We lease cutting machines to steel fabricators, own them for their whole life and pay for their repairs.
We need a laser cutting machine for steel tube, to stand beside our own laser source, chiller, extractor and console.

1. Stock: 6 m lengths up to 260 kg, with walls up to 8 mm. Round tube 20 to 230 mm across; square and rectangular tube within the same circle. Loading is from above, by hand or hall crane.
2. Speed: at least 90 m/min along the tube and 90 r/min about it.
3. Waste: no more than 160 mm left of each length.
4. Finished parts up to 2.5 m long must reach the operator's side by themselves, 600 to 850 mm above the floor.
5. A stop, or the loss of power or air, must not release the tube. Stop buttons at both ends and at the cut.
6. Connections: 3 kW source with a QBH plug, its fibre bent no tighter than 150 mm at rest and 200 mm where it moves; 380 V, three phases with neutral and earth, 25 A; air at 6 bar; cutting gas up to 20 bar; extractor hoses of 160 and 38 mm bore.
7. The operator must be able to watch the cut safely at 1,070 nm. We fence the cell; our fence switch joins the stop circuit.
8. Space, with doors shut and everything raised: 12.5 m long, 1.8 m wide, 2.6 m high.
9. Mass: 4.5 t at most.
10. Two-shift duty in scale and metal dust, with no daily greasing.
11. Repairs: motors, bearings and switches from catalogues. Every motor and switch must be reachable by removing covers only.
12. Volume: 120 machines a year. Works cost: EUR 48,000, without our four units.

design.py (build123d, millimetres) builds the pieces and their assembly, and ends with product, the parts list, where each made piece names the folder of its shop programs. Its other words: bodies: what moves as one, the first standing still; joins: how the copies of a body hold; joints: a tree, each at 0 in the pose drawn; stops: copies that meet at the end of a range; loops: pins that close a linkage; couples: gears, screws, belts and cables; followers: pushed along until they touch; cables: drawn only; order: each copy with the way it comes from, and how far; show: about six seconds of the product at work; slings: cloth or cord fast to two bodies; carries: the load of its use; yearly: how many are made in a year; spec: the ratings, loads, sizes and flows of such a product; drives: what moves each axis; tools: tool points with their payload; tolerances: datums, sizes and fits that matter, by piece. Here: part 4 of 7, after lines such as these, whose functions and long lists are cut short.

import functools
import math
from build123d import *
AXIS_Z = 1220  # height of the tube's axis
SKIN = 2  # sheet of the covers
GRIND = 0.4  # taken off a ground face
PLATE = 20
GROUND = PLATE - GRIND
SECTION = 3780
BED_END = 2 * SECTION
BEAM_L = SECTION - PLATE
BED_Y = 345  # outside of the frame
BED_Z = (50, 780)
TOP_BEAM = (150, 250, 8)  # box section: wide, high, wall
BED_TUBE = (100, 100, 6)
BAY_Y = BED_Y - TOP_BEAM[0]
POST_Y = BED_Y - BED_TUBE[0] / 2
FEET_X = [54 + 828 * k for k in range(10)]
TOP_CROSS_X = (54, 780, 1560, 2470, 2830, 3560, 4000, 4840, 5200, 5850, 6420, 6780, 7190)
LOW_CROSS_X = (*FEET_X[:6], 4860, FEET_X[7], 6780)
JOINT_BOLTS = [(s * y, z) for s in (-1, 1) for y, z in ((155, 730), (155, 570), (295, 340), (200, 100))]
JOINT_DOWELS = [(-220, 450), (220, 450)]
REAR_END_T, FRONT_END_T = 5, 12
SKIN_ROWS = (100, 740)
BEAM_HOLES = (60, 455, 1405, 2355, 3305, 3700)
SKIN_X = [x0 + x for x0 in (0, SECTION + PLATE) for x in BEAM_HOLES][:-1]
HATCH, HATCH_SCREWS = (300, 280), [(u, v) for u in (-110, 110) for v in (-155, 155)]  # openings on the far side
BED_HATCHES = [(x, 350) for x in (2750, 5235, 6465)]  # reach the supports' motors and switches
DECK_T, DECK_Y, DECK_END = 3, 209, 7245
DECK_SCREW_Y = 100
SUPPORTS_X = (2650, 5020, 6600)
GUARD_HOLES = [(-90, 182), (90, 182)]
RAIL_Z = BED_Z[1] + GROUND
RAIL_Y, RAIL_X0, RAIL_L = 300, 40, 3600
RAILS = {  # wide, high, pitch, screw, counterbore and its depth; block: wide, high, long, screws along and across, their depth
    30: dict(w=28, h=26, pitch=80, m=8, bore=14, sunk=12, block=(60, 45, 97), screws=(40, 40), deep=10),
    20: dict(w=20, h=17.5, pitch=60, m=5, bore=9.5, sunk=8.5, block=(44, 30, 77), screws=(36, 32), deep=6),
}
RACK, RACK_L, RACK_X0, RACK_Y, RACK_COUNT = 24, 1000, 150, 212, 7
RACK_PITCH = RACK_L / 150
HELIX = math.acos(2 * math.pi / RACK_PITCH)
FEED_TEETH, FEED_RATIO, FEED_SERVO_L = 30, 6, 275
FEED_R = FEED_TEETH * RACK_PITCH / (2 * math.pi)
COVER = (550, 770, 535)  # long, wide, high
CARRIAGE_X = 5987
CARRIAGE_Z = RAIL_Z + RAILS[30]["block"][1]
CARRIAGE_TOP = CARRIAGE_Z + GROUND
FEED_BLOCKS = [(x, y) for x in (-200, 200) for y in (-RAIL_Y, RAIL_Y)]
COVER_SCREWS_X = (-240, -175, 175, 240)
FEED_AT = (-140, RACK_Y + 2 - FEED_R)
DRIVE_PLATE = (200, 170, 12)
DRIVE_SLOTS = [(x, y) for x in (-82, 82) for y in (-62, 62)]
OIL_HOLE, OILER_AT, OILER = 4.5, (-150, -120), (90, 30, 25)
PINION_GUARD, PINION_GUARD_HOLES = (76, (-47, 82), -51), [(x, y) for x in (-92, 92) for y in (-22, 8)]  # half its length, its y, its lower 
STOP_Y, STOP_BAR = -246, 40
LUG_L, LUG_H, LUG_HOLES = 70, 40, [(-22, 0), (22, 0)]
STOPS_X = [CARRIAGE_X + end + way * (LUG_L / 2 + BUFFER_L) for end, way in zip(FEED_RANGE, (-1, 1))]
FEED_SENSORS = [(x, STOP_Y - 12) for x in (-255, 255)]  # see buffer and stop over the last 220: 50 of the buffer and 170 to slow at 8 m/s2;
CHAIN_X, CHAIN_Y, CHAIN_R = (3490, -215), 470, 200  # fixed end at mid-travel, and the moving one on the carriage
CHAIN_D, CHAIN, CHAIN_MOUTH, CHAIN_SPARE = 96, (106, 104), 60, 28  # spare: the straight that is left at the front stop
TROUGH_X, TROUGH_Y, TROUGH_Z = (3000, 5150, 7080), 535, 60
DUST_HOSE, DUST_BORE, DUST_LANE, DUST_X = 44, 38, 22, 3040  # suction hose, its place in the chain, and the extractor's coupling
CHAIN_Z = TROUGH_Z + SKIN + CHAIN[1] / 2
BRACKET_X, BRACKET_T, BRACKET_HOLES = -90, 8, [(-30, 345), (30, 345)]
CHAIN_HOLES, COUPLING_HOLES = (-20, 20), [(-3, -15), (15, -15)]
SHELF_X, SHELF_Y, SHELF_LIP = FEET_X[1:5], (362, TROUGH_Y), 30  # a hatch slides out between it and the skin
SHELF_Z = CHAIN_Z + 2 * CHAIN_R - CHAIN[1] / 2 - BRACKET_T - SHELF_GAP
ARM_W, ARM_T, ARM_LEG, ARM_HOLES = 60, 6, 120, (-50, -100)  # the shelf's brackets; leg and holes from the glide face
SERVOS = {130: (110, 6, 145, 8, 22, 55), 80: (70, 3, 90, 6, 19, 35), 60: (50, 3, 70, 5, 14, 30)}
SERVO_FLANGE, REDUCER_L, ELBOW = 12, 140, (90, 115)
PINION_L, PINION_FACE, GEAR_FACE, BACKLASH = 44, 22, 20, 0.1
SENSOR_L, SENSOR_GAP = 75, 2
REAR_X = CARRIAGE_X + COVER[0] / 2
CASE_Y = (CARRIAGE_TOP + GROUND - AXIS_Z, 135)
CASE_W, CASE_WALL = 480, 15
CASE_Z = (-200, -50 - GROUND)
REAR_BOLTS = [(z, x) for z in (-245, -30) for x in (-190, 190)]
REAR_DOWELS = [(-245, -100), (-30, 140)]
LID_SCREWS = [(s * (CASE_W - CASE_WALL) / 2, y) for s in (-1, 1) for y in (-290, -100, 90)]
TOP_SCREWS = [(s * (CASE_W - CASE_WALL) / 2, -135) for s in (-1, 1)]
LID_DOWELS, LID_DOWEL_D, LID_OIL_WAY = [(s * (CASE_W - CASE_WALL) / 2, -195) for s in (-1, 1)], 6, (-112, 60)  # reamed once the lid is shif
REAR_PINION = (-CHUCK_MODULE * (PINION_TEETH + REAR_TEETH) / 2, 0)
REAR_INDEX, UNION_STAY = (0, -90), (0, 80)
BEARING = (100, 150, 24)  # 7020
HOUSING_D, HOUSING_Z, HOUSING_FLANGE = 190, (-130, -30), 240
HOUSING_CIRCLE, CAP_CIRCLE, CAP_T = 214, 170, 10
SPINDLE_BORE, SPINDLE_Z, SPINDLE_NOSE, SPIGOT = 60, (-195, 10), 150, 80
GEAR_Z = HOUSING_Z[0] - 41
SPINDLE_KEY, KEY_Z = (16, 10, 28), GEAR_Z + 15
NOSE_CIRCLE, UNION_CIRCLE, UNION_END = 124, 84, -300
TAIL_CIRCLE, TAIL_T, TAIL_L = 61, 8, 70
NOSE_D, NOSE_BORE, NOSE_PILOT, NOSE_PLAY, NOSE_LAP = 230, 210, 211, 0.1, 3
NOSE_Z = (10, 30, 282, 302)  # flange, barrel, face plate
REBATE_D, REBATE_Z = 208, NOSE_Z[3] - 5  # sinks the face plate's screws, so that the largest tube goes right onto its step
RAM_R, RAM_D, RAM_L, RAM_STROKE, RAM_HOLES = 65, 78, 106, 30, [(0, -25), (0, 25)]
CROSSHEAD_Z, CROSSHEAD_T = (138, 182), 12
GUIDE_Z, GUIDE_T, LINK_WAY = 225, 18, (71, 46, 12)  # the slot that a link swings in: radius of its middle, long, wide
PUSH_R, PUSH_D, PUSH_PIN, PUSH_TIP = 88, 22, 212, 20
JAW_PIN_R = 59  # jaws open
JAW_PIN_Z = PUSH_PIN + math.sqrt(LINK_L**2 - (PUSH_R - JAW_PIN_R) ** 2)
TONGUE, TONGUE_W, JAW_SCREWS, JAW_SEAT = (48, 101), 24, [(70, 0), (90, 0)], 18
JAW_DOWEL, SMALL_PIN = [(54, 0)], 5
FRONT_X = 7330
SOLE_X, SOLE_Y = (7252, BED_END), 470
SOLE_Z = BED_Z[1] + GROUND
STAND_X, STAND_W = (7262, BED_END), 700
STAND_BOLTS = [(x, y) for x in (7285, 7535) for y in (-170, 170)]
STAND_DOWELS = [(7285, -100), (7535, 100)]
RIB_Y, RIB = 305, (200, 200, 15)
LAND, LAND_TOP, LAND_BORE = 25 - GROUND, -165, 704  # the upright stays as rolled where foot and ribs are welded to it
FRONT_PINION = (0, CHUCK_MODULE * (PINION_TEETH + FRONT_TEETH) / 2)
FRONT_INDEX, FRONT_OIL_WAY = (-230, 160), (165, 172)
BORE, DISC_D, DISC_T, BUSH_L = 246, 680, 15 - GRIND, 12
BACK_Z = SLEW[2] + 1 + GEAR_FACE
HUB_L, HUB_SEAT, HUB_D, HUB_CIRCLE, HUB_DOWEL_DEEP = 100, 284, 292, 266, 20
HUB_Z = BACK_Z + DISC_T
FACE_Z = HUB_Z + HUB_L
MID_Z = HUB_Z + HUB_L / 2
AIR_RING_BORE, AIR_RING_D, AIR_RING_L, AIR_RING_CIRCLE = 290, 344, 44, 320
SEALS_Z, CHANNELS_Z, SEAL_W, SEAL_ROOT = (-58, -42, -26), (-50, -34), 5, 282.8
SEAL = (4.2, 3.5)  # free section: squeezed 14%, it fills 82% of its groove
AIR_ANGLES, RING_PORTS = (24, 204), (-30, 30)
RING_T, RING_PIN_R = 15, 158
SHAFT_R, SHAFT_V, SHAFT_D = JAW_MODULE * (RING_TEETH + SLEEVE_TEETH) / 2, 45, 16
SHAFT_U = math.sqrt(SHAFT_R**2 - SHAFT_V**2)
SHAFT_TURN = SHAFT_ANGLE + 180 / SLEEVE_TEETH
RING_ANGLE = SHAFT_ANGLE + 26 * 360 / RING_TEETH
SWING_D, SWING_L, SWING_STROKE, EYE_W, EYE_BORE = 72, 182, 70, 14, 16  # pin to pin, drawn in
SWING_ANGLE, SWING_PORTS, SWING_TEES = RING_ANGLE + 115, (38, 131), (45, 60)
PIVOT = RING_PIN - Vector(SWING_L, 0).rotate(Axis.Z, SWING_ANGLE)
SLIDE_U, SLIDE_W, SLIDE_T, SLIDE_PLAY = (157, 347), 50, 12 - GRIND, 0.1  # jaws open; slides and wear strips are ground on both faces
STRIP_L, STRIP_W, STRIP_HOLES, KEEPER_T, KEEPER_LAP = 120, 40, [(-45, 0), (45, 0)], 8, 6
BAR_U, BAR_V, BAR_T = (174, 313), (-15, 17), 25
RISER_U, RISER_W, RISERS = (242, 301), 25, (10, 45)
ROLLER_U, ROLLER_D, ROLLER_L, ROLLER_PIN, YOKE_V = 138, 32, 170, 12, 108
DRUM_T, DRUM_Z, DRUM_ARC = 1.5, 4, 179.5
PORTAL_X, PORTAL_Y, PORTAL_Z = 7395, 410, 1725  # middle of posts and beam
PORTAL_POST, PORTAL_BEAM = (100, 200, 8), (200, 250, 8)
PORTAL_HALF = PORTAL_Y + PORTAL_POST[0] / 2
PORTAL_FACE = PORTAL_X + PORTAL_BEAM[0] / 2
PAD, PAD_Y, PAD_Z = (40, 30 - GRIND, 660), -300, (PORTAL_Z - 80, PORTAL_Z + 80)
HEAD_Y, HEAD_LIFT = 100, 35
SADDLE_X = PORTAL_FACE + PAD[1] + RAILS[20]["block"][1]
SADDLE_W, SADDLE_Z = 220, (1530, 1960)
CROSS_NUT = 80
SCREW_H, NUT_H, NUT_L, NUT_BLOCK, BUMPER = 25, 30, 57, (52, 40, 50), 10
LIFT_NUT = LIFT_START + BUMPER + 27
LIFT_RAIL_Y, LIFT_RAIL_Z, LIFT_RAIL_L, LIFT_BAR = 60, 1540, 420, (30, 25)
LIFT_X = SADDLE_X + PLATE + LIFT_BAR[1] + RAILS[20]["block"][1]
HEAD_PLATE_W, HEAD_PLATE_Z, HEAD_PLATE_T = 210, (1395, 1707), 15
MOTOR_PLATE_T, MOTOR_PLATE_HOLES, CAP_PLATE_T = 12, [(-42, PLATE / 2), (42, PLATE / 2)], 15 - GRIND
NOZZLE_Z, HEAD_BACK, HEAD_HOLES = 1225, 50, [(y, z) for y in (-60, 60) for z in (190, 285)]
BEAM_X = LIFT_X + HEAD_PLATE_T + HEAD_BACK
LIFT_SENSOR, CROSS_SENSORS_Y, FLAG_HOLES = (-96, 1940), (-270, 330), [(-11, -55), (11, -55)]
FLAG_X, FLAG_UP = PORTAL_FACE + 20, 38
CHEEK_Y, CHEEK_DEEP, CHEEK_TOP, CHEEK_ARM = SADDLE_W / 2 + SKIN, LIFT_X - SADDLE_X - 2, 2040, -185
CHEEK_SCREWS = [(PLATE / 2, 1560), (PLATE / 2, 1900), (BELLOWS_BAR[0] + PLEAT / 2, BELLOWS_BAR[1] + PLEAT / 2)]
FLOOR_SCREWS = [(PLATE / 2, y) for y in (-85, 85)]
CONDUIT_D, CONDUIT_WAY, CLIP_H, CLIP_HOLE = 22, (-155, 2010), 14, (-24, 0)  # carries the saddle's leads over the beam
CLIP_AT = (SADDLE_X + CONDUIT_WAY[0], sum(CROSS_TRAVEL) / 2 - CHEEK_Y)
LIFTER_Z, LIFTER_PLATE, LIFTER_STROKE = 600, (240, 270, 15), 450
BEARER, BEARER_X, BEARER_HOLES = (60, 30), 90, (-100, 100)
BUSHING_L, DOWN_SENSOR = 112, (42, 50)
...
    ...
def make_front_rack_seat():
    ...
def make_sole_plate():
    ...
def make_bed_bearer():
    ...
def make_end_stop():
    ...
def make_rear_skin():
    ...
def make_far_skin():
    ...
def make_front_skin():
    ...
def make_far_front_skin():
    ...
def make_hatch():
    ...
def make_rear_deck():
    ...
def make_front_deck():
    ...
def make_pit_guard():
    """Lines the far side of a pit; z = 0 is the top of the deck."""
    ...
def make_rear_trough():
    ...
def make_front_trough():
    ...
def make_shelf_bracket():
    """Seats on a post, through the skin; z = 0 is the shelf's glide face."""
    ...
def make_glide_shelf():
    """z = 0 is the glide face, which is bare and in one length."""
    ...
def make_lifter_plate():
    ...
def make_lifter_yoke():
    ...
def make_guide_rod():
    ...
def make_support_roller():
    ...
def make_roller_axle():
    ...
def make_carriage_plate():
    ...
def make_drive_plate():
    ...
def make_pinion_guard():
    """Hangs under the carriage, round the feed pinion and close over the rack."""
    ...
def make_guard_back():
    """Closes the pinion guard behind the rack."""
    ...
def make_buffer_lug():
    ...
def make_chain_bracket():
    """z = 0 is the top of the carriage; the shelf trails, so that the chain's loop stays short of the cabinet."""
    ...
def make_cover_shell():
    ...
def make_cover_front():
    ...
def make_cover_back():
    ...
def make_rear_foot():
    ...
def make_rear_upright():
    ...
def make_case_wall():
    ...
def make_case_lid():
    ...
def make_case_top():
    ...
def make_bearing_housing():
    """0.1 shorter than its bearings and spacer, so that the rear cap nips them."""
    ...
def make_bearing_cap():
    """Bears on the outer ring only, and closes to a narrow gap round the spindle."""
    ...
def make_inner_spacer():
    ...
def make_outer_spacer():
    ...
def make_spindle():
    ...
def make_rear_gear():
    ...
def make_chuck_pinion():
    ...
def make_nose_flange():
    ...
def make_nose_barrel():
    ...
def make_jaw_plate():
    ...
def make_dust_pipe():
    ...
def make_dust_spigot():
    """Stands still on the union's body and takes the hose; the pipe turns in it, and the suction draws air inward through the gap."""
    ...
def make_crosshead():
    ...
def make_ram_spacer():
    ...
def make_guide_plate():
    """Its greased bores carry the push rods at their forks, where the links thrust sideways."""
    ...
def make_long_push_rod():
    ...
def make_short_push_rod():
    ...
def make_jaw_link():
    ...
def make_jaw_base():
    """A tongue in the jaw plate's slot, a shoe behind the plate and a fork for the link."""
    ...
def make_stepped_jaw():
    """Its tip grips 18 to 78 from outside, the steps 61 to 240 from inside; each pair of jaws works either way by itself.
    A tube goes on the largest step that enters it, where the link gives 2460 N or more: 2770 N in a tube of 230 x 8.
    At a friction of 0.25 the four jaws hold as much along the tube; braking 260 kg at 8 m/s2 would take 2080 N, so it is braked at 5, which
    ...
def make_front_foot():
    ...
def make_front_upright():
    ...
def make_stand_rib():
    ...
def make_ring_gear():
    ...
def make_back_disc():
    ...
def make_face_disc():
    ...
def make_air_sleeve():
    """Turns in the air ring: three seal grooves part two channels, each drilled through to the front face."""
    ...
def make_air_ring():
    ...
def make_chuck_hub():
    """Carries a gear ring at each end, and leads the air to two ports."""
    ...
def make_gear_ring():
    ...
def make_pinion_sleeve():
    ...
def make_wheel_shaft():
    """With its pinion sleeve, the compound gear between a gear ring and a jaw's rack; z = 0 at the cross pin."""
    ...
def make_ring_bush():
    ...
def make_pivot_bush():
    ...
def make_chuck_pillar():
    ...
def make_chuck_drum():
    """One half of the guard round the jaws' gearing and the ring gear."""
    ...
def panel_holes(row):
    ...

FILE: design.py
def make_far_panel():
    way, button, *hatches = ((x - STATION_END, z) for x, z in (TABLE_WAY, TABLE_BUTTON_AT, *TABLE_HATCHES))
    with BuildPart() as part:
        panel((0, TABLE_L), (SKIRT_Z, LEDGE_Z + (TABLE_Y[1] - LEDGE_Y) * tan(SLOPE) - 4), (0, SKIN))
        hatch_ways(hatches, (0, SKIN))
        for points, d in (([way], GROMMET_D), ([button], 16), (round_each([button], ear_holes(STOP_BOX)), CLINCH_HOLE[5])):
            holes(points, d, (0, SKIN))
        break_edges(part)
        panel_holes(TABLE_RAILS_Z[2])
    return part.part


def make_end_panel():
    far = TABLE_Y[1] + SKIN
    with BuildPart() as part:
        prism([(NEAR_Y, SKIRT_Z), (far, SKIRT_Z), (far, LEDGE_Z + (far - LEDGE_Y) * tan(SLOPE)), (LEDGE_Y, LEDGE_Z), (NEAR_Y, LEDGE_Z)], (0, SKIN), r=4)
        holes(END_SCREWS, CLEAR[4], (0, SKIN))
        break_edges(part)
    return part.part


def make_slag_bin():
    with BuildPart() as part:
        folded([(BIN_Y[0], BIN_H), (BIN_Y[0], 0), (BIN_Y[1], 0), (BIN_Y[1], BIN_H)], SKIN, FOLD_R, (SKIN, BIN_X[1] - BIN_X[0] - SKIN))
        slots([(GRIP_Z, (BIN_X[1] - BIN_X[0]) / 2)], *GRIP, BIN_Y, 90, Plane.YZ)  # hand holds
        break_edges(part)
    return part.part


def make_bin_end():
    with BuildPart() as part:
        panel(BIN_Y, (0, BIN_H), (0, SKIN), r=FOLD_R + SKIN)
        break_edges(part)
    return part.part


# ---------------------------------------------------------------- Places

COPIES, PLACES, BODIES, STANDARD = {}, {}, {"frame": []}, {}


def put(piece, shape, places, body="frame"):
    """Copies of a piece; a list of bodies shares them out in consecutive runs."""
    bodies, copies = [body] if isinstance(body, str) else body, []
    for k, place in enumerate(places):
        name = f"{piece}-{k + 1}"
        COPIES[name], PLACES[name] = place * shape, place
        BODIES.setdefault(bodies[k * len(bodies) // len(places)], []).append(name)
        copies.append(COPIES[name])
    return copies


def standard(piece, name, places, body="frame"):
    STANDARD[piece] = {"bought": name, "finish": "blackened steel" if name.startswith(("ISO4762", "ISO4026", "ISO10642")) else "zinc steel"}
    return put(piece, make_standard(name), places, body)


def all_of(places, at, level, way=1, plane=Plane.XY):
    return [seat for place in places for seat in seats(place, at, level, way, plane)]


def each(places, *owns):
    return [place * own for place in places for own in owns]


def sideways(y):
    """A sheet drawn in the machine's x and z, whose z = 0 lies at y and looks at the viewer."""
    return Plane.XZ.offset(-y).location


WORLD, FLIP, ABOUT, UPRIGHT, CROSSWISE = Location(), Rot(180, 0, 0), Rot(0, 0, 180), Rot(0, -90, 0), Rot(0, 0, 90)
QUARTERS = [Rot(0, 0, a) for a in (0, 180, 90, 270)]  # the level pair of jaws, then the upright pair
DECK_Z = BED_Z[1] + DECK_T
TOP_BEAM_AT, LOW_Z = (BED_Y - TOP_BEAM[0] / 2, BED_Z[1] - TOP_BEAM[1] / 2), BED_Z[0] + BED_TUBE[1] / 2
FEET = [(x, y) for x in FEET_X for y in both(POST_Y)]
SHELF = Pos(SHELF_X[0], 0, SHELF_Z)
SKIN_SCREWS = [(x, z) for x in SKIN_X[:-1] for z in SKIN_ROWS]
TROUGH_SCREWS = [(x, z) for x, z in SKIN_SCREWS if z == SKIN_ROWS[0] and x > TROUGH_X[0]]
FLANGE_SCREWS = [(SKIN_X[-1], z) for z in SKIN_ROWS]
GUARDS = [Pos(x, 0, DECK_Z) * turn for x in SUPPORTS_X for turn in (WORLD, ABOUT)]
STOPS = [Pos(x, STOP_Y, RAIL_Z) * turn for x, turn in zip(STOPS_X, (ABOUT, WORLD))]
BUFFERS, PLUNGERS = each(STOPS, Pos(0, 0, STOP_BAR / 2) * UPRIGHT), ["rear buffer", "front buffer"]

LIFTER_NAMES = ["support 1", "support 2", "support 3", "table lifter 1", "table lifter 2"]
ROLLER_NAMES = [f"{name} roller" for name in LIFTER_NAMES]
LIFTERS = [Pos(x, 0, LIFTER_Z) for x in SUPPORTS_X + TABLE_SLOTS_X]
WHEELS = each(LIFTERS, Pos(0, 0, WHEEL_Z) * Rot(90, 0, 0))
WHEEL_RACES = each(WHEELS, Pos(0, 0, WHEEL_L / 2 - WHEEL_BEARING[2]), FLIP * Pos(0, 0, WHEEL_L / 2 - WHEEL_BEARING[2]))
BUSHINGS = all_of(LIFTERS, GUIDES, LIFTER_PLATE[2])
HATCHES = [sideways(y + SKIN) * Pos(*p) for y, at in ((BED_Y + SKIN, BED_HATCHES), (TABLE_Y[1] + SKIN, TABLE_HATCHES), (FAR_Y, HOOD_HATCHES)) for p in at]

CARRIAGE = Pos(CARRIAGE_X, 0, CARRIAGE_Z)
COVER_AT = across(CARRIAGE_X, 0, CARRIAGE_Z)
DRIVE = CARRIAGE * Pos(*FEED_AT, GROUND)
FEED_REDUCER = DRIVE * Pos(0, 0, DRIVE_PLATE[2]) * FLIP
FEED_SERVO = FEED_REDUCER * motor_seat(False) * ABOUT
FEED_TURN = 90 - math.degrees((RACK_X0 + math.tan(HELIX) - CARRIAGE_X - FEED_AT[0]) % RACK_PITCH / FEED_R)
FEED_PINION = Pos(CARRIAGE_X + FEED_AT[0], FEED_AT[1], RAIL_Z + 1) * Rot(0, 0, FEED_TURN)
CHAIN_BRACKET, OIL_BLOCK = CARRIAGE * Pos(BRACKET_X, 0, GROUND), CARRIAGE * Pos(*OILER_AT, GROUND)
CHAIN_ENDS = [Pos(CHAIN_X[0], CHAIN_Y, CHAIN_Z), Pos(CARRIAGE_X + CHAIN_X[1], CHAIN_Y, CHAIN_Z + 2 * CHAIN_R)]

REAR = across(REAR_X, 0, AXIS_Z)
LID_Z = CASE_Z[0] - CASE_WALL
REAR_REDUCER = REAR * Pos(*REAR_PINION, LID_Z)
REAR_SERVO = REAR_REDUCER * motor_seat(False)

REAR_PINION_AT = REAR * Pos(*REAR_PINION, GEAR_Z + GEAR_FACE + 1 - PINION_L)
RACES = [REAR * Pos(0, 0, z) for z in (HOUSING_Z[1] - BEARING[2], HOUSING_Z[0])]
CAPS = [REAR * Pos(0, 0, HOUSING_Z[1]), REAR * Pos(0, 0, HOUSING_Z[0]) * FLIP]
REAR_JAWS = each([REAR], *QUARTERS)
RAMS = each(REAR_JAWS, Pos(RAM_R, 0, NOSE_Z[1]))
LINK_ANGLE = math.degrees(math.atan2(JAW_PIN_Z - PUSH_PIN, JAW_PIN_R - PUSH_R))
CROSSHEADS = ["level crosshead", "upright crosshead"]
LINKS, GRIPS = ([f"{name} {k}" for k in (1, 2, 3, 4)] for name in ("rear link", "rear jaw"))

FRONT = across(FRONT_X, 0, AXIS_Z)
FRONT_REDUCER = FRONT * Pos(*FRONT_PINION, -GROUND)
FRONT_SERVO = FRONT_REDUCER * motor_seat(True)
FRONT_PINION_AT = FRONT * Pos(*FRONT_PINION, BACK_Z - 1 - PINION_L) * Rot(0, 0, -90)
FRONT_JAWS = each([FRONT], *QUARTERS)
TABLE_Z = FACE_Z + DISC_T  # the face that the jaws slide on
CHUCK_DOWELS = [s for at, z, sense in ((OUTER_DOWELS, -18, 1), (AIR_RING_DOWELS, -2, -1), (HUB_DOWELS, HUB_Z + 16, -1), (HUB_DOWELS, TABLE_Z - 30, 1)) for s in seats(FRONT, at, z, sense)]
RINGS = [FRONT * Pos(0, 0, z + GRIND / 2) * Rot(0, 0, RING_ANGLE + a) for z, a in ((HUB_Z, 0), (FACE_Z - RING_T, 90))]
RING_BUSHES = seats(RINGS[0], circle_of(2 * RING_PIN_R, 2), RING_T - GRIND) + seats(RINGS[1], circle_of(2 * RING_PIN_R, 2), 0, -1)
PIVOT_BUSHES = each(FRONT_JAWS, Pos(PIVOT.X, PIVOT.Y, HUB_Z))
RING_BUSH_L, PIVOT_BUSH_L = (HUB_L + EYE_W) / 2 - RING_T + GRIND, (HUB_L + EYE_W + GRIND) / 2
SWINGS = each(FRONT_JAWS, Pos(PIVOT.X, PIVOT.Y, MID_Z) * radial(SWING_ANGLE).location)
JAW_SHAFTS = each(FRONT_JAWS, Pos(SHAFT_U, SHAFT_V, MID_Z) * Rot(0, 0, SHAFT_TURN))
STRIPS = each(FRONT_JAWS, Pos(SHAFT_U, SHAFT_V, TABLE_Z), Pos(SHAFT_U, -SHAFT_V, TABLE_Z) * ABOUT)
WHEEL_COVERS = each(STRIPS[::2], Pos(0, 0, SLIDE_T + KEEPER_T))
BAR_Z = TABLE_Z + SLIDE_T - SLIDE_PLAY
YOKES = [jaw * Pos(0, 0, BAR_Z + BAR_T + RISERS[k // 2]) for k, jaw in enumerate(FRONT_JAWS)]
JAW_ROLLERS = each(YOKES, Pos(ROLLER_U, 0, PLATE / 2) * Rot(90, 0, 0))
RING_NAMES = ["level ring", "upright ring"]
BARRELS, RODS, GEARS, JAWS, ROLLS = ([f"{name} {k}" for k in (1, 2, 3, 4)] for name in ("front cylinder", "front clamp", "compound gear", "front jaw", "jaw roller"))

PORTAL_TOP = PORTAL_Z + PORTAL_BEAM[1] / 2
CROSS_RAILS = [across(PORTAL_FACE + PAD[1], PAD_Y, z) for z in PAD_Z]
CROSS_PLATE = Pos(PORTAL_X, 0, PORTAL_Z) * sideways(PORTAL_HALF + CAP_PLATE_T)
CROSS_SERVO = CROSS_PLATE * Pos(PORTAL_BEAM[0] / 2 + PAD[1], 0, 0) * CROSSWISE
CROSS_LINE = Plane((PORTAL_FACE + PAD[1], 0, PORTAL_Z), x_dir=(0, 0, 1), z_dir=(0, 1, 0)).location
CROSS_END = PORTAL_HALF + CAP_PLATE_T - SERVOS[80][5] - 2
FLAGS = [across(FLAG_X, y, PORTAL_TOP) for y in CROSS_SENSORS_Y]
CLIP = Pos(*CLIP_AT, PORTAL_TOP)
JAW_FLAG_Y = PORTAL_Y + FLAG_HOLES[0][1]
JAW_FLAG = Plane((PORTAL_FACE, JAW_FLAG_Y, AXIS_Z), x_dir=(0, 0, -1), z_dir=(0, -1, 0)).location  # its switch sees the tails of open jaws
SADDLE = across(SADDLE_X, HEAD_Y)
SHIELD = Pos(SADDLE_X, HEAD_Y)
SHIELD_SCREWS = seats(SHIELD, FLOOR_SCREWS, SADDLE_Z[0] - SKIN, -1) + [s for side in (-1, 1) for s in seats(SHIELD, CHEEK_SCREWS, side * CHEEK_Y, side, Plane.XZ)]
LIFT_RAILS = [SADDLE * Pos(x, LIFT_RAIL_Z, PLATE + LIFT_BAR[1]) * CROSSWISE for x in both(LIFT_RAIL_Y)]
LIFT_LINE = Plane((SADDLE_X + PLATE + SCREW_H, HEAD_Y, 0), x_dir=(0, -1, 0), z_dir=(0, 0, 1)).location
LIFT_PLATE = LIFT_LINE * Pos(0, -PLATE - SCREW_H, SADDLE_Z[1])
LIFT_SERVO = LIFT_LINE * Pos(0, 0, SADDLE_Z[1] + MOTOR_PLATE_T) * FLIP
LIFT_END = SADDLE_Z[1] + MOTOR_PLATE_T - SERVOS[60][5] - 2
NUTS = [CROSS_LINE * Pos(0, 0, HEAD_Y + CROSS_NUT), LIFT_LINE * Pos(0, 0, LIFT_NUT + HEAD_LIFT)]
SUPPORTS = [line * Pos(0, 0, z) for line, ends in ((CROSS_LINE, CROSS_SUPPORTS), (LIFT_LINE, LIFT_SUPPORTS)) for z in ends]
SLIDE = across(LIFT_X, HEAD_Y, HEAD_LIFT)
HEAD = Pos(BEAM_X, HEAD_Y, NOZZLE_Z + HEAD_LIFT)

BACK_WALL, FRONT_WALL, DOOR = across(STATION_X), across(HOOD_END - SKIN), sideways(FAR_Y + SKIN + DOOR_DEEP)
HINGES, DOOR_LOCKS = [Pos(DOOR_X[0] - HINGE_OFF, FAR_Y + SKIN + HINGE_OFF, z) for _, z in DOOR_SCREWS], ["lower door screw", "upper door screw"]
SIDE_GLASS = across(STATION_END) * LEANING.location
CHASSIS = Plane((CHASSIS_X, CABINET_Y + SKIN + CHASSIS_DEPTH, 0), x_dir=(-1, 0, 0), z_dir=(0, 1, 0)).location
HOOD_SCREWS = [(x, NEAR_SEAM) for x in HOOD_SCREWS_X[:2]] + [(x, FAR_SEAM) for x in HOOD_SCREWS_X]
STOP_BUTTONS = [wall * Pos(*at) * FLIP for wall, at in ((BACK_WALL, STOP_BUTTON_AT), (sideways(TABLE_Y[1] + SKIN), TABLE_BUTTON_AT), (across(-REAR_END_T), BED_BUTTON_AT))]
CASTORS = [(x, y) for x in CASTORS_X for y in POSTS_Y] + CABINET_FEET
SLOPE_AT = Plane((STATION_END, LEDGE_Y, LEDGE_Z), x_dir=(0, *polar(1, SLOPE)), z_dir=(0, *polar(1, SLOPE + 90))).location
TABLE_SCREWS = [[(STATION_END + x, z - TABLE_DROP) for x in TABLE_HOLES for z in (TABLE_RAILS_Z[0], row)] for row in TABLE_RAILS_Z[1:]]
EARTH_STUDS = [
    Plane((SHELL_EARTH[0], CABINET_Y, SHELL_EARTH[1]), x_dir=(0, 0, 1), z_dir=(0, 1, 0)).location,
    *(sheet * Pos(*at) * CROSSWISE for sheet, at in ((DOOR, DOOR_EARTH), (BACK_WALL, HOOD_EARTH), (BACK_WALL, STATION_EARTH))),
]
EARTHS = [  # the face under each lug: cabinet, door, hood, station, bed, table, carriage, head
    *(stud * Pos(0, 0, t) for stud, t in zip(EARTH_STUDS, (SKIN, SKIN, SKIN, WALL_T))),
    Plane((BED_END - BEAM_HOLES[0], BED_Y, LOW_Z), x_dir=(0, 0, 1), z_dir=(0, 1, 0)).location,
    LIFTERS[3] * Pos(-BEARER_X, 0) * Pos(*TABLE_EARTH) * Rot(0, 0, -90),
    CARRIAGE * Pos(*CARRIAGE_EARTH, GROUND) * Rot(0, 0, -90),
    SLIDE * Pos(*HEAD_EARTH, HEAD_PLATE_T) * CROSSWISE,
]
EARTHED = ["frame", "door", *["frame"] * 4, "carriage", "head"]


def in_cabinet(name, ribs=0):
    at, size = CABINET_UNITS[name]
    return put(name, make_unit(size, ribs), seats(CHASSIS, at, 0))


def on_wall(name, ribs=0):
    at, size = WALL_UNITS[name]
    return put(name, make_unit(size, ribs), seats(BACK_WALL, at, 0, -1))


if __name__ == "__main__":
    assembly = Compound(children=[
        *put("Top beam", make_top_beam(), [p for x in (0, SECTION + PLATE) for p in (Pos(x, -TOP_BEAM_AT[0], TOP_BEAM_AT[1]), Pos(x + BEAM_L, *TOP_BEAM_AT) * ABOUT)]),  # Top beam
        *put("Low beam", make_low_beam(), [Pos(0, -POST_Y, LOW_Z), Pos(0, POST_Y, LOW_Z) * FLIP, Pos(BED_END, -POST_Y, LOW_Z) * Rot(0, 180, 0), Pos(BED_END, POST_Y, LOW_Z) * ABOUT]),  # Low beam
        *put("Bed post", make_bed_post(), [Pos(x, y, BED_Z[0] + BED_TUBE[1]) * UPRIGHT for x, y in FEET]),  # Bed post
        *put("Top cross", make_top_cross(), [Pos(x, -BAY_Y, BED_Z[1] - BED_TUBE[1] / 2) * CROSSWISE for x in TOP_CROSS_X]),  # Top cross
        *put("Low cross", make_low_cross(), [Pos(x, BED_TUBE[0] / 2 - POST_Y, LOW_Z) * CROSSWISE for x in LOW_CROSS_X]),  # Low cross
        *put("Foot plate", make_foot_plate(), seats(WORLD, FEET, BED_Z[0] - PLATE)),  # Foot plate
        *put("Joint plate", make_joint_plate(), [across(SECTION - PLATE), across(SECTION)]),  # Joint plate
        *put("Rear end plate", make_rear_end_plate(), [across(-REAR_END_T)]),  # Rear end plate
        *put("Front end plate", make_front_end_plate(), [across(BED_END)]),  # Front end plate
        *put("Rear rail seat", make_rear_rail_seat(), [Pos(0, 0, BED_Z[1])]),  # Rear rail seat
        *put("Rear rack seat", make_rear_rack_seat(), [Pos(0, 0, BED_Z[1])]),  # Rear rack seat
        *put("Front rail seat", make_front_rail_seat(), [Pos(SECTION, 0, BED_Z[1])]),  # Front rail seat
        *put("Front rack seat", make_front_rack_seat(), [Pos(SECTION, 0, BED_Z[1])]),  # Front rack seat
        *put("Sole plate", make_sole_plate(), [Pos(SOLE_X[0], 0, BED_Z[1])]),  # Sole plate
        *put("Bed bearer", make_bed_bearer(), all_of(LIFTERS[:3], [(x, 0) for x in both(BEARER_X)], 0)),  # Bed bearer
        *put("Levelling foot", make_foot(), seats(WORLD, FEET, 0)),  # Levelling foot
        *standard("Foot nut", "ISO4035 M20", seats(WORLD, FEET, BED_Z[0] - PLATE, -1)),  # Foot nut
        *standard("Joint bolt", "ISO4762 M16x60", seats(across(SECTION), JOINT_BOLTS, PLATE)),  # Joint bolt
        *standard("Joint nut", "ISO4032 M16", seats(across(SECTION), JOINT_BOLTS, -PLATE, -1)),  # Joint nut
        *standard("Joint dowel", "ISO2338 12x36", seats(across(SECTION), JOINT_DOWELS, -18)),  # Joint dowel
        *put("Feed rail", make_rail(30, RAIL_L), [Pos(RAIL_X0 + RAIL_L * k, y, RAIL_Z) for y in both(RAIL_Y) for k in range(2)]),  # Feed rail
        *standard("Feed rail screw", "ISO4762 M8x30", seats(WORLD, [(x, y) for y in both(RAIL_Y) for x in FEED_SCREWS_X], RAIL_Z + RAILS[30]["h"] - RAILS[30]["sunk"])),  # Feed rail screw
        *put("Rack", make_rack(), [Pos(RACK_X0 + RACK_L * k, RACK_Y, RAIL_Z) for k in range(RACK_COUNT)]),  # Rack
        *standard("Rack screw", "ISO4762 M6x30", seats(WORLD, RACK_SCREWS, RAIL_Z + RACK - 7)),  # Rack screw
        *put("End stop", make_end_stop(), STOPS),  # End stop
        *standard("End stop screw", "ISO10642 M10x55", seats(WORLD, STOP_SCREWS, RAIL_Z + STOP_BAR)),  # End stop screw
        *standard("Stop dowel", "ISO2338 12x36", seats(WORLD, STOP_DOWELS, RAIL_Z - 17) + seats(CARRIAGE, [(0, STOP_Y)], -17), ["frame", "frame", "carriage"]),  # Stop dowel
        *put("Buffer", make_buffer(), BUFFERS),  # Buffer
        *put("Buffer plunger", make_buffer_plunger(), BUFFERS, PLUNGERS),  # Buffer plunger
        *put("Rear deck", make_rear_deck(), [Pos(0, 0, BED_Z[1])]),  # Rear deck
        *put("Front deck", make_front_deck(), [Pos(SECTION, 0, BED_Z[1])]),  # Front deck
        *standard("Deck screw", "ISO7380 M6x12", seats(WORLD, [(x, y) for x in TOP_CROSS_X for y in both(DECK_SCREW_Y)], DECK_Z)),  # Deck screw
        *put("Pit guard", make_pit_guard(), GUARDS),  # Pit guard
        *standard("Guard screw", "ISO7380 M5x10", all_of(GUARDS, GUARD_HOLES, DECK_T)),  # Guard screw
        *standard("Guard nut", "CLINCH M5", all_of(GUARDS, GUARD_HOLES, -DECK_T, -1)),  # Guard nut
        *put("Rear skin", make_rear_skin(), [sideways(-BED_Y)]),  # Rear skin
        *put("Far skin", make_far_skin(), [sideways(BED_Y + SKIN)]),  # Far skin
        *put("Front skin", make_front_skin(), [Pos(SECTION, 0, 0) * sideways(-BED_Y)]),  # Front skin
        *put("Far front skin", make_far_front_skin(), [Pos(SECTION, 0, 0) * sideways(BED_Y + SKIN)]),  # Far front skin
        *put("Hatch", make_hatch(), HATCHES[:-2]),  # Hatch
        *put("Hood hatch", make_hatch(), HATCHES[-2:]),  # Hood hatch
        *standard("Hatch nut", "CLINCH M6", all_of(HATCHES, HATCH_SCREWS, 2 * SKIN)),  # Hatch nut
        *standard("Hatch screw", "ISO7380 M6x10", all_of(HATCHES, HATCH_SCREWS, 0, -1)),  # Hatch screw
        *standard("Skin screw", "ISO7380 M6x12", seats(sideways(-BED_Y), SKIN_SCREWS, SKIN) + seats(sideways(BED_Y), [p for p in SKIN_SCREWS if p not in TROUGH_SCREWS], -SKIN, -1)),  # Skin screw
        *put("Rear trough", make_rear_trough(), [across(TROUGH_X[0])]),  # Rear trough
        *put("Front trough", make_front_trough(), [across(TROUGH_X[1])]),  # Front trough
        *put("Shelf bracket", make_shelf_bracket(), [Pos(x, 0, SHELF_Z) for x in SHELF_X]),  # Shelf bracket
        *put("Glide shelf", make_glide_shelf(), [SHELF]),  # Glide shelf
        *standard("Trough screw", "ISO7380 M6x12", seats(sideways(BED_Y), TROUGH_SCREWS, -2 * SKIN, -1) + seats(sideways(BED_Y), ARM_SCREWS, -ARM_T, -1) + seats(SHELF, SHELF_SCREWS, 0)),  # Trough screw
        *put("Chain end", make_chain_end(), CHAIN_ENDS, ["frame", "carriage"]),  # Chain end
        *put("Dust coupling", make_dust_coupling(), [Pos(DUST_X, CHAIN_Y, CHAIN_Z)]),  # Dust coupling
        *standard("Chain bolt", "ISO7380 M5x12", seats(WORLD, TROUGH_BOLTS, TROUGH_Z + SKIN + 4) + seats(CHAIN_ENDS[1], [(0, y) for y in CHAIN_HOLES], 4 - CHAIN[1] / 2), ["frame", "frame", "carriage"]),  # Chain bolt
        *standard("Chain nut", "ISO4032 M5", seats(WORLD, TROUGH_BOLTS, TROUGH_Z, -1)),  # Chain nut

        *put("Lifter plate", make_lifter_plate(), LIFTERS),  # Lifter plate
        *standard("Lifter screw", "ISO4762 M10x35", all_of(LIFTERS, LIFTER_SCREWS, LIFTER_PLATE[2])),  # Lifter screw
        *put("Lift cylinder", make_lift_cylinder(), LIFTERS),  # Lift cylinder
        *put("Lift cylinder rod", make_lift_rod(), LIFTERS, LIFTER_NAMES),  # Lift cylinder rod
        *standard("Lift cylinder screw", "ISO4762 M8x25", all_of(LIFTERS, TIE_HOLES, LIFTER_PLATE[2])),  # Lift cylinder screw
        *put("Linear bushing", make_linear_bushing(), BUSHINGS),  # Linear bushing
        *standard("Bushing screw", "ISO4762 M5x20", all_of(BUSHINGS, BUSHING_SCREWS, 8)),  # Bushing screw
        *put("Down switch", make_sensor(), all_of(LIFTERS, [DOWN_SENSOR], YOKE_Z - SENSOR_GAP, -1)),  # Down switch
        *standard("Down switch nut", "ISO4035 M12x1", all_of(LIFTERS, [DOWN_SENSOR], LIFTER_PLATE[2])),  # Down switch nut
        *put("Lifter yoke", make_lifter_yoke(), LIFTERS, LIFTER_NAMES),  # Lifter yoke
        *standard("Rod nut", "ISO4035 M16x1.5", all_of(LIFTERS, CENTRE, YOKE_Z + YOKE_T), LIFTER_NAMES),  # Rod nut
        *put("Guide rod", make_guide_rod(), all_of(LIFTERS, GUIDES, YOKE_Z), LIFTER_NAMES),  # Guide rod
        *standard("Guide rod screw", "ISO4762 M10x25", all_of(LIFTERS, GUIDES, YOKE_Z + YOKE_T), LIFTER_NAMES),  # Guide rod screw
        *put("Roller axle", make_roller_axle(), WHEELS, LIFTER_NAMES),  # Roller axle
        *standard("Axle screw", "ISO7380 M8x25", each(WHEELS, Pos(0, 0, YOKE_IN + YOKE_T), FLIP * Pos(0, 0, YOKE_IN + YOKE_T)), LIFTER_NAMES),  # Axle screw
        *put("Roller inner race", make_race(WHEEL_BEARING, True), WHEEL_RACES, LIFTER_NAMES),  # Roller inner race
        *put("Roller spacer", make_sleeve(WHEEL_BEARING[0] + 0.1, 26, YOKE_IN - WHEEL_L / 2), each(WHEEL_RACES, Pos(0, 0, WHEEL_BEARING[2])), LIFTER_NAMES),  # Roller spacer
        *put("Roller outer race", make_race(WHEEL_BEARING, False), WHEEL_RACES, ROLLER_NAMES),  # Roller outer race
        *put("Turquoise roller", make_support_roller(), WHEELS[:1], ROLLER_NAMES[:1]),  # Turquoise roller
        *put("Support roller", make_support_roller(), WHEELS[1:], ROLLER_NAMES[1:]),  # Support roller

        *put("Feed block", make_block(30), seats(Pos(CARRIAGE_X, 0), FEED_BLOCKS, RAIL_Z), "carriage"),  # Feed block
        *put("Carriage plate", make_carriage_plate(), [CARRIAGE], "carriage"),  # Carriage plate
        *standard("Feed block washer", "ISO7089 M8", seats(CARRIAGE, round_each(FEED_BLOCKS, block_holes(30)), GROUND), "carriage"),  # Feed block washer
        *standard("Feed block screw", "ISO4762 M8x30", seats(CARRIAGE, round_each(FEED_BLOCKS, block_holes(30)), GROUND + 1.6), "carriage"),  # Feed block screw
        *put("Pinion guard", make_pinion_guard(), [CARRIAGE * Pos(*FEED_AT)], "carriage"),  # Pinion guard
        *put("Guard back", make_guard_back(), [CARRIAGE * Pos(*FEED_AT) * sideways(PINION_GUARD[1][1] + SKIN)], "carriage"),  # Guard back
        *standard("Pinion guard screw", "ISO7380 M5x10", seats(CARRIAGE * Pos(*FEED_AT), PINION_GUARD_HOLES, -SKIN, -1), "carriage"),  # Pinion guard screw
        *put("Buffer lug", make_buffer_lug(), [CARRIAGE * Pos(0, STOP_Y)], "carriage"),  # Buffer lug
        *standard("Lug screw", "ISO10642 M10x40", seats(CARRIAGE * Pos(0, STOP_Y), LUG_HOLES, GROUND), "carriage"),  # Lug screw
        *put("Oil distributor", make_unit(OILER, 5), [OIL_BLOCK], "carriage"),  # Oil distributor
        *standard("Fixing screw", "ISO7380 M5x12", seats(OIL_BLOCK, ear_holes(OILER), 3) + seats(CLIP, [CLIP_HOLE], 4), ["carriage", "carriage", "frame"]),  # Fixing screw
        *put("Feed switch", make_sensor(), seats(Pos(CARRIAGE_X, 0), FEED_SENSORS, RAIL_Z + STOP_BAR + SENSOR_GAP), "carriage"),  # Feed switch
        *standard("Feed switch nut", "ISO4035 M12x1", seats(CARRIAGE, FEED_SENSORS, GROUND), "carriage"),  # Feed switch nut
        *put("Drive plate", make_drive_plate(), [DRIVE], "carriage"),  # Drive plate
        *standard("Drive plate washer", "ISO7089 M10", seats(DRIVE, DRIVE_SLOTS, DRIVE_PLATE[2]), "carriage"),  # Drive plate washer
        *standard("Drive plate screw", "ISO4762 M10x30", seats(DRIVE, DRIVE_SLOTS, DRIVE_PLATE[2] + 2), "carriage"),  # Drive plate screw
        *put("Feed reducer", make_reducer(120), [FEED_REDUCER], "carriage"),  # Feed reducer
        *put("Feed reducer input", make_reducer_input(), [FEED_SERVO], "feed rotor"),  # Feed reducer input
        *put("Feed reducer output", make_reducer_output(120), [FEED_REDUCER], "feed pinion"),  # Feed reducer output
        *standard("Feed reducer screw", "ISO4762 M10x30", seats(FEED_REDUCER, reducer_holes(120), DRIVE_PLATE[2]), "carriage"),  # Feed reducer screw
        *put("Feed servo", make_servo(130, FEED_SERVO_L), [FEED_SERVO], "carriage"),  # Feed servo
        *put("Feed servo rotor", make_servo_rotor(130, FEED_SERVO_L), [FEED_SERVO], "feed rotor"),  # Feed servo rotor
        *standard("Feed servo screw", "ISO4762 M8x25", seats(FEED_SERVO, servo_holes(130), -SERVO_FLANGE, -1), "carriage"),  # Feed servo screw
        *put("Feed pinion", make_feed_pinion(), [FEED_PINION], "feed pinion"),  # Feed pinion
        *put("Chain bracket", make_chain_bracket(), [CHAIN_BRACKET], "carriage"),  # Chain bracket
        *standard("Bracket screw", "ISO4762 M8x25", seats(CHAIN_BRACKET, BRACKET_HOLES, BRACKET_T), "carriage"),  # Bracket screw
        *put("Cover shell", make_cover_shell(), [COVER_AT], "carriage"),  # Cover shell
        *put("Cover front", make_cover_front(), [COVER_AT * Pos(0, 0, COVER[0] / 2 - SKIN)], "carriage"),  # Cover front
        *put("Cover back", make_cover_back(), [COVER_AT * Pos(0, 0, -COVER[0] / 2)], "carriage"),  # Cover back
        *put("Hose grommet", make_grommet(SKIN, DUST_HOSE + 8), [REAR * Pos(0, 0, -COVER[0])], "carriage"),  # Hose grommet
        *standard("Cover screw", "ISO7380 M6x12", [s for way in (-1, 1) for s in seats(CARRIAGE, [(x, PLATE / 2) for x in COVER_SCREWS_X], way * COVER[1] / 2, way, Plane.XZ)], "carriage"),  # Cover screw

        *put("Rear foot", make_rear_foot(), [Pos(REAR_X, 0, CARRIAGE_TOP)], "carriage"),  # Rear foot
        *standard("Rear stand bolt", "ISO4762 M16x40", seats(Pos(REAR_X, 0, CARRIAGE_TOP), REAR_BOLTS, GROUND), "carriage"),  # Rear stand bolt
        *standard("Rear stand dowel", "ISO2338 12x36", seats(Pos(REAR_X, 0, CARRIAGE_TOP), REAR_DOWELS, -17), "carriage"),  # Rear stand dowel
        *put("Rear upright", make_rear_upright(), [REAR * Pos(0, 0, CASE_Z[1])], "carriage"),  # Rear upright
        *put("Case wall", make_case_wall(), [Pos(REAR_X, 0, AXIS_Z) * sideways(y) for y in (CASE_WALL - CASE_W / 2, CASE_W / 2)], "carriage"),  # Case wall
        *put("Case lid", make_case_lid(), [REAR * Pos(0, 0, LID_Z)], "carriage"),  # Case lid
        *standard("Lid screw", "ISO4762 M8x30", seats(REAR, LID_SCREWS, LID_Z, -1), "carriage"),  # Lid screw

        *standard("Lid dowel", "ISO2338 6x26", seats(REAR, LID_DOWELS, LID_Z), "carriage"),  # Lid dowel
        *put("Case top", make_case_top(), [Pos(REAR_X, 0, AXIS_Z + CASE_Y[1] + SKIN) * CROSSWISE * FLIP], "carriage"),  # Case top
        *standard("Case top screw", "ISO7380 M5x10", seats(Pos(REAR_X, 0, AXIS_Z), swapped(TOP_SCREWS), CASE_Y[1] + SKIN), "carriage"),  # Case top screw
        *put("Bearing housing", make_bearing_housing(), [REAR], "carriage"),  # Bearing housing
        *standard("Housing screw", "ISO4762 M10x35", seats(REAR, HOUSING_SCREWS, HOUSING_Z[1]), "carriage"),  # Housing screw
        *put("Bearing cap", make_bearing_cap(), CAPS, "carriage"),  # Bearing cap
        *standard("Cap screw", "ISO4762 M6x20", all_of(CAPS, CAP_SCREWS, CAP_T), "carriage"),  # Cap screw
        *put("Spindle outer race", make_race(BEARING, False), RACES, "carriage"),  # Spindle outer race
        *put("Spindle inner race", make_race(BEARING, True), RACES, "rear chuck"),  # Spindle inner race
        *put("Outer spacer", make_outer_spacer(), [REAR], "carriage"),  # Outer spacer
        *put("Inner spacer", make_inner_spacer(), [REAR], "rear chuck"),  # Inner spacer
        *put("Spindle", make_spindle(), [REAR], "rear chuck"),  # Spindle
        *put("Spindle key", make_key(), seats(REAR, [(0, KEY_Z)], BEARING[0] / 2 - 6, 1, Plane.YZ), "rear chuck"),  # Spindle key
        *put("Rear gear", make_rear_gear(), [REAR * Pos(0, 0, GEAR_Z)], "rear chuck"),  # Rear gear
        *put("Lock nut", make_lock_nut(), [REAR * Pos(0, 0, GEAR_Z) * FLIP], "rear chuck"),  # Lock nut
        *put("Rear reducer", make_reducer(90), [REAR_REDUCER], "carriage"),  # Rear reducer
        *put("Rear reducer input", make_reducer_input(), [REAR_SERVO], "rear rotor"),  # Rear reducer input
        *put("Rear reducer output", make_reducer_output(90), [REAR_REDUCER], "rear pinion"),  # Rear reducer output
        *standard("Rear reducer screw", "ISO4762 M6x25", seats(REAR_REDUCER, reducer_holes(90), CASE_WALL), "carriage"),  # Rear reducer screw
        *put("Rear servo", make_servo(130, 150), [REAR_SERVO], "carriage"),  # Rear servo
        *put("Rear servo rotor", make_servo_rotor(130, 150), [REAR_SERVO], "rear rotor"),  # Rear servo rotor
        *standard("Rear servo screw", "ISO4762 M8x25", seats(REAR_SERVO, servo_holes(130), -SERVO_FLANGE, -1), "carriage"),  # Rear servo screw
        *put("Chuck pinion", make_chuck_pinion(), [REAR_PINION_AT, FRONT_PINION_AT], ["rear pinion", "front pinion"]),  # Chuck pinion
        *standard("Pinion set screw", "ISO4026 M6x10", all_of([REAR_PINION_AT, FRONT_PINION_AT], [(0, (PINION_L - PINION_FACE) / 2)], 23.5, 1, Plane.YZ), ["rear pinion", "front pinion"]),  # Pinion set screw
        *put("Index switch", make_sensor(), seats(REAR, [REAR_INDEX], GEAR_Z - SENSOR_GAP, -1) + seats(FRONT, [FRONT_INDEX], BACK_Z - SENSOR_GAP, -1), ["carriage", "frame"]),  # Index switch
        *standard("Index switch nut", "ISO4035 M12x1", seats(REAR, [REAR_INDEX], LID_Z, -1) + seats(FRONT, [FRONT_INDEX], -GROUND, -1), ["carriage", "frame"]),  # Index switch nut
        *put("Union rotor", make_union_rotor(), [REAR], "rear chuck"),  # Union rotor
        *put("Union body", make_union_body(), [REAR], "carriage"),  # Union body
        *standard("Union screw", "ISO4762 M6x20", seats(REAR, UNION_SCREWS, SPINDLE_Z[0] - 12, -1), "rear chuck"),  # Union screw
        *standard("Stay screw", "ISO4762 M8x25", seats(REAR, [UNION_STAY], LID_Z - 13, -1), "carriage"),  # Stay screw
        *put("Dust spigot", make_dust_spigot(), [REAR], "carriage"),  # Dust spigot
        *standard("Spigot screw", "ISO4762 M4x16", seats(REAR, TAIL_SCREWS, UNION_END - TAIL_T, -1), "carriage"),  # Spigot screw
        *put("Nose flange", make_nose_flange(), [REAR], "rear chuck"),  # Nose flange
        *standard("Nose screw", "ISO4762 M12x40", seats(REAR, NOSE_SCREWS, NOSE_Z[1]), "rear chuck"),  # Nose screw
        *put("Dust pipe", make_dust_pipe(), [REAR], "rear chuck"),  # Dust pipe
        *put("Jaw cylinder", make_ram(), RAMS, "rear chuck"),  # Jaw cylinder
        *put("Jaw cylinder rod", make_ram_rod(), RAMS, CROSSHEADS),  # Jaw cylinder rod
        *standard("Jaw cylinder screw", "ISO10642 M6x30", seats(REAR, RAM_SCREWS, NOSE_Z[0], -1), "rear chuck"),  # Jaw cylinder screw
        *put("Crosshead", make_crosshead(), [jaw * Pos(0, 0, z) for jaw, z in zip(REAR_JAWS[::2], CROSSHEAD_Z)], CROSSHEADS),  # Crosshead
        *put("Ram spacer", make_ram_spacer(), each(REAR_JAWS[2:], Pos(RAM_R, 0)), CROSSHEADS[1]),  # Ram spacer
        *standard("Ram screw", "ISO10642 M10x25", all_of(REAR_JAWS[:2], [(RAM_R, 0)], CROSSHEAD_Z[0] + CROSSHEAD_T), CROSSHEADS[0]),  # Ram screw
        *standard("Long ram screw", "ISO10642 M10x70", all_of(REAR_JAWS[2:], [(RAM_R, 0)], CROSSHEAD_Z[1] + CROSSHEAD_T), CROSSHEADS[1]),  # Long ram screw
        *put("Long push rod", make_long_push_rod(), each(REAR_JAWS[:2], Pos(PUSH_R, 0)), CROSSHEADS[0]),  # Long push rod
        *put("Short push rod", make_short_push_rod(), each(REAR_JAWS[2:], Pos(PUSH_R, 0)), CROSSHEADS[1]),  # Short push rod
        *standard("Push rod screw", "ISO10642 M8x20", [jaw * Pos(PUSH_R, 0, CROSSHEAD_Z[k // 2]) * FLIP for k, jaw in enumerate(REAR_JAWS)], CROSSHEADS),  # Push rod screw
        *put("Guide plate", make_guide_plate(), [REAR * Pos(0, 0, GUIDE_Z)], "rear chuck"),  # Guide plate
        *standard("Guide plate screw", "ISO10642 M6x20", [s for k in range(4) for s in seats(REAR, [(0, GUIDE_Z + GUIDE_T / 2)], NOSE_D / 2, 1, radial(45 + 90 * k))], "rear chuck"),  # Guide plate screw
        *put("Jaw link", make_jaw_link(), each(REAR_JAWS, Pos(PUSH_R, 0, PUSH_PIN) * Rot(90, 0, LINK_ANGLE)), LINKS),  # Jaw link
        *standard("Push pin", "ISO2338 8x20", all_of(REAR_JAWS, [(PUSH_R, PUSH_PIN)], -10, 1, Plane.XZ), CROSSHEADS),  # Push pin
        *put("Jaw base", make_jaw_base(), REAR_JAWS, GRIPS),  # Jaw base
        *standard("Jaw pin", "ISO2338 8x30", all_of(REAR_JAWS, [(JAW_PIN_R, JAW_PIN_Z)], -15, 1, Plane.XZ), GRIPS),  # Jaw pin
        *put("Nose barrel", make_nose_barrel(), [REAR], "rear chuck"),  # Nose barrel
        *standard("Barrel screw", "ISO4762 M5x30", seats(REAR, BARREL_SCREWS, NOSE_Z[0], -1), "rear chuck"),  # Barrel screw
        *put("Jaw plate", make_jaw_plate(), [REAR], "rear chuck"),  # Jaw plate
        *standard("Jaw plate screw", "ISO4762 M5x25", seats(REAR, BARREL_SCREWS, REBATE_Z), "rear chuck"),  # Jaw plate screw
        *standard("Jaw dowel", "ISO2338 5x20", all_of(REAR_JAWS, JAW_DOWEL, NOSE_Z[3] - 12), GRIPS),  # Jaw dowel
        *put("Stepped jaw", make_stepped_jaw(), each(REAR_JAWS, Pos(0, 0, NOSE_Z[3] + 0.1)), GRIPS),  # Stepped jaw
        *standard("Stepped jaw screw", "ISO4762 M6x30", all_of(REAR_JAWS, JAW_SCREWS, NOSE_Z[3] + 0.1 + JAW_SEAT), GRIPS),  # Stepped jaw screw

        *put("Front foot", make_front_foot(), [Pos(STAND_X[0], 0, SOLE_Z)]),  # Front foot
        *standard("Front stand bolt", "ISO4762 M16x40", seats(WORLD, STAND_BOLTS, SOLE_Z + GROUND)),  # Front stand bolt
        *standard("Front stand dowel", "ISO2338 12x36", seats(WORLD, STAND_DOWELS, SOLE_Z - 17)),  # Front stand dowel
        *put("Front upright", make_front_upright(), [FRONT]),  # Front upright
        *put("Stand rib", make_stand_rib(), [Pos(FRONT_X + LAND, 0, SOLE_Z + GROUND) * sideways(y) for y in both(RIB_Y)]),  # Stand rib
        *put("Chuck outer race", make_slew_ring(False), [FRONT]),  # Chuck outer race
        *put("Chuck inner race", make_slew_ring(True), [FRONT], "front chuck"),  # Chuck inner race
        *standard("Outer race screw", "ISO4762 M8x35", seats(FRONT, OUTER_SCREWS, -GROUND, -1)),  # Outer race screw
        *standard("Chuck dowel", "ISO2338 8x30", CHUCK_DOWELS, ["frame", "front chuck"]),  # Chuck dowel
        *put("Ring gear", make_ring_gear(), [FRONT * Pos(0, 0, BACK_Z - GEAR_FACE)], "front chuck"),  # Ring gear
        *put("Back disc", make_back_disc(), [FRONT * Pos(0, 0, BACK_Z)], "front chuck"),  # Back disc
        *standard("Inner race screw", "ISO4762 M8x55", seats(FRONT, INNER_SCREWS, HUB_Z), "front chuck"),  # Inner race screw
        *standard("Inner race dowel", "ISO2338 8x50", seats(FRONT, INNER_DOWELS, HUB_Z - 50), "front chuck"),  # Inner race dowel
        *put("Air sleeve", make_air_sleeve(), [FRONT], "front chuck"),  # Air sleeve
        *standard("Sleeve screw", "ISO4762 M8x25", seats(FRONT, SLEEVE_SCREWS, BACK_Z - 12, -1), "front chuck"),  # Sleeve screw
        *standard("Sleeve dowel", "ISO2338 8x20", seats(FRONT, SLEEVE_DOWELS, BACK_Z + 10, -1), "front chuck"),  # Sleeve dowel
        *put("Rotary seal", make_sleeve(SEAL_ROOT, SEAL_ROOT + 2 * SEAL[0], SEAL[1]), [FRONT * Pos(0, 0, z - SEAL[1] / 2) for z in SEALS_Z], "front chuck"),  # Rotary seal
        *put("Air ring", make_air_ring(), [FRONT]),  # Air ring
        *standard("Air ring screw", "ISO4762 M8x60", seats(FRONT, AIR_RING_SCREWS, -GROUND - AIR_RING_L, -1)),  # Air ring screw
        *put("Ring fitting", make_air_fitting(), [s for a, z in zip(RING_PORTS, CHANNELS_Z) for s in seats(FRONT, [(0, z)], AIR_RING_D / 2, 1, radial(a))]),  # Ring fitting
        *put("Chuck hub", make_chuck_hub(), [FRONT * Pos(0, 0, MID_Z)], "front chuck"),  # Chuck hub
        *standard("Hub back screw", "ISO10642 M6x30", seats(FRONT, HUB_SCREWS, BACK_Z, -1), "front chuck"),  # Hub back screw
        *standard("Hub face screw", "ISO4762 M6x30", seats(FRONT, HUB_SCREWS, TABLE_Z), "front chuck"),  # Hub face screw
        *put("Hub fitting", make_air_fitting(), [s for a in AIR_ANGLES for s in seats(FRONT, [(0, MID_Z)], HUB_D / 2, 1, radial(a))], "front chuck"),  # Hub fitting
        *put("Gear ring", make_gear_ring(), RINGS, RING_NAMES),  # Gear ring
        *put("Ring bush", make_ring_bush(), RING_BUSHES, RING_NAMES),  # Ring bush
        *standard("Ring washer", "ISO7089 M10", each(RING_BUSHES, Pos(0, 0, RING_BUSH_L)), RING_NAMES),  # Ring washer
        *standard("Ring screw", "ISO4762 M10x55", each(RING_BUSHES, Pos(0, 0, RING_BUSH_L + 2)), RING_NAMES),  # Ring screw
        *put("Pivot bush", make_pivot_bush(), PIVOT_BUSHES, "front chuck"),  # Pivot bush
        *standard("Pivot washer", "ISO7089 M10", each(PIVOT_BUSHES, Pos(0, 0, PIVOT_BUSH_L)), "front chuck"),  # Pivot washer
        *standard("Pivot screw", "ISO4762 M10x70", each(PIVOT_BUSHES, Pos(0, 0, PIVOT_BUSH_L + 2)), "front chuck"),  # Pivot screw
        *put("Swing cylinder", make_swing_cylinder(), SWINGS, BARRELS),  # Swing cylinder
        *put("Swing cylinder rod", make_swing_rod(), SWINGS, RODS),  # Swing cylinder rod
        *put("Pinion sleeve", make_pinion_sleeve(), JAW_SHAFTS[:2] + each(JAW_SHAFTS[2:], FLIP), GEARS),  # Pinion sleeve
        *put("Wheel shaft", make_wheel_shaft(), JAW_SHAFTS, GEARS),  # Wheel shaft
        *standard("Cross pin", "ISO2338 5x24", all_of(JAW_SHAFTS, CENTRE, -12, 1, Plane.YZ), GEARS),  # Cross pin
        *put("Shaft bush", make_sleeve(SHAFT_D + 0.02, SHAFT_D + 4 + BUSH_PRESS, BUSH_L), seats(FRONT, SHAFTS, HUB_Z - BUSH_L) + seats(FRONT, SHAFTS, FACE_Z), "front chuck"),  # Shaft bush
        *put("Chuck pillar", make_chuck_pillar(), seats(FRONT, PILLARS, HUB_Z), "front chuck"),  # Chuck pillar
        *standard("Pillar back screw", "ISO4762 M10x30", seats(FRONT, PILLARS, BACK_Z, -1), "front chuck"),  # Pillar back screw
        *standard("Pillar face screw", "ISO4762 M10x30", seats(FRONT, PILLARS, TABLE_Z), "front chuck"),  # Pillar face screw
        *put("Face disc", make_face_disc(), [FRONT * Pos(0, 0, FACE_Z)], "front chuck"),  # Face disc
        *put("Chuck drum", make_chuck_drum(), FRONT_JAWS[:2], "front chuck"),  # Chuck drum
        *standard("Drum screw", "ISO7380 M5x10", [s for a in DRUM_ANGLES for s in seats(FRONT, [(0, z) for z in DRUM_ROWS], DISC_D / 2 + DRUM_T, 1, radial(a))], "front chuck"),  # Drum screw
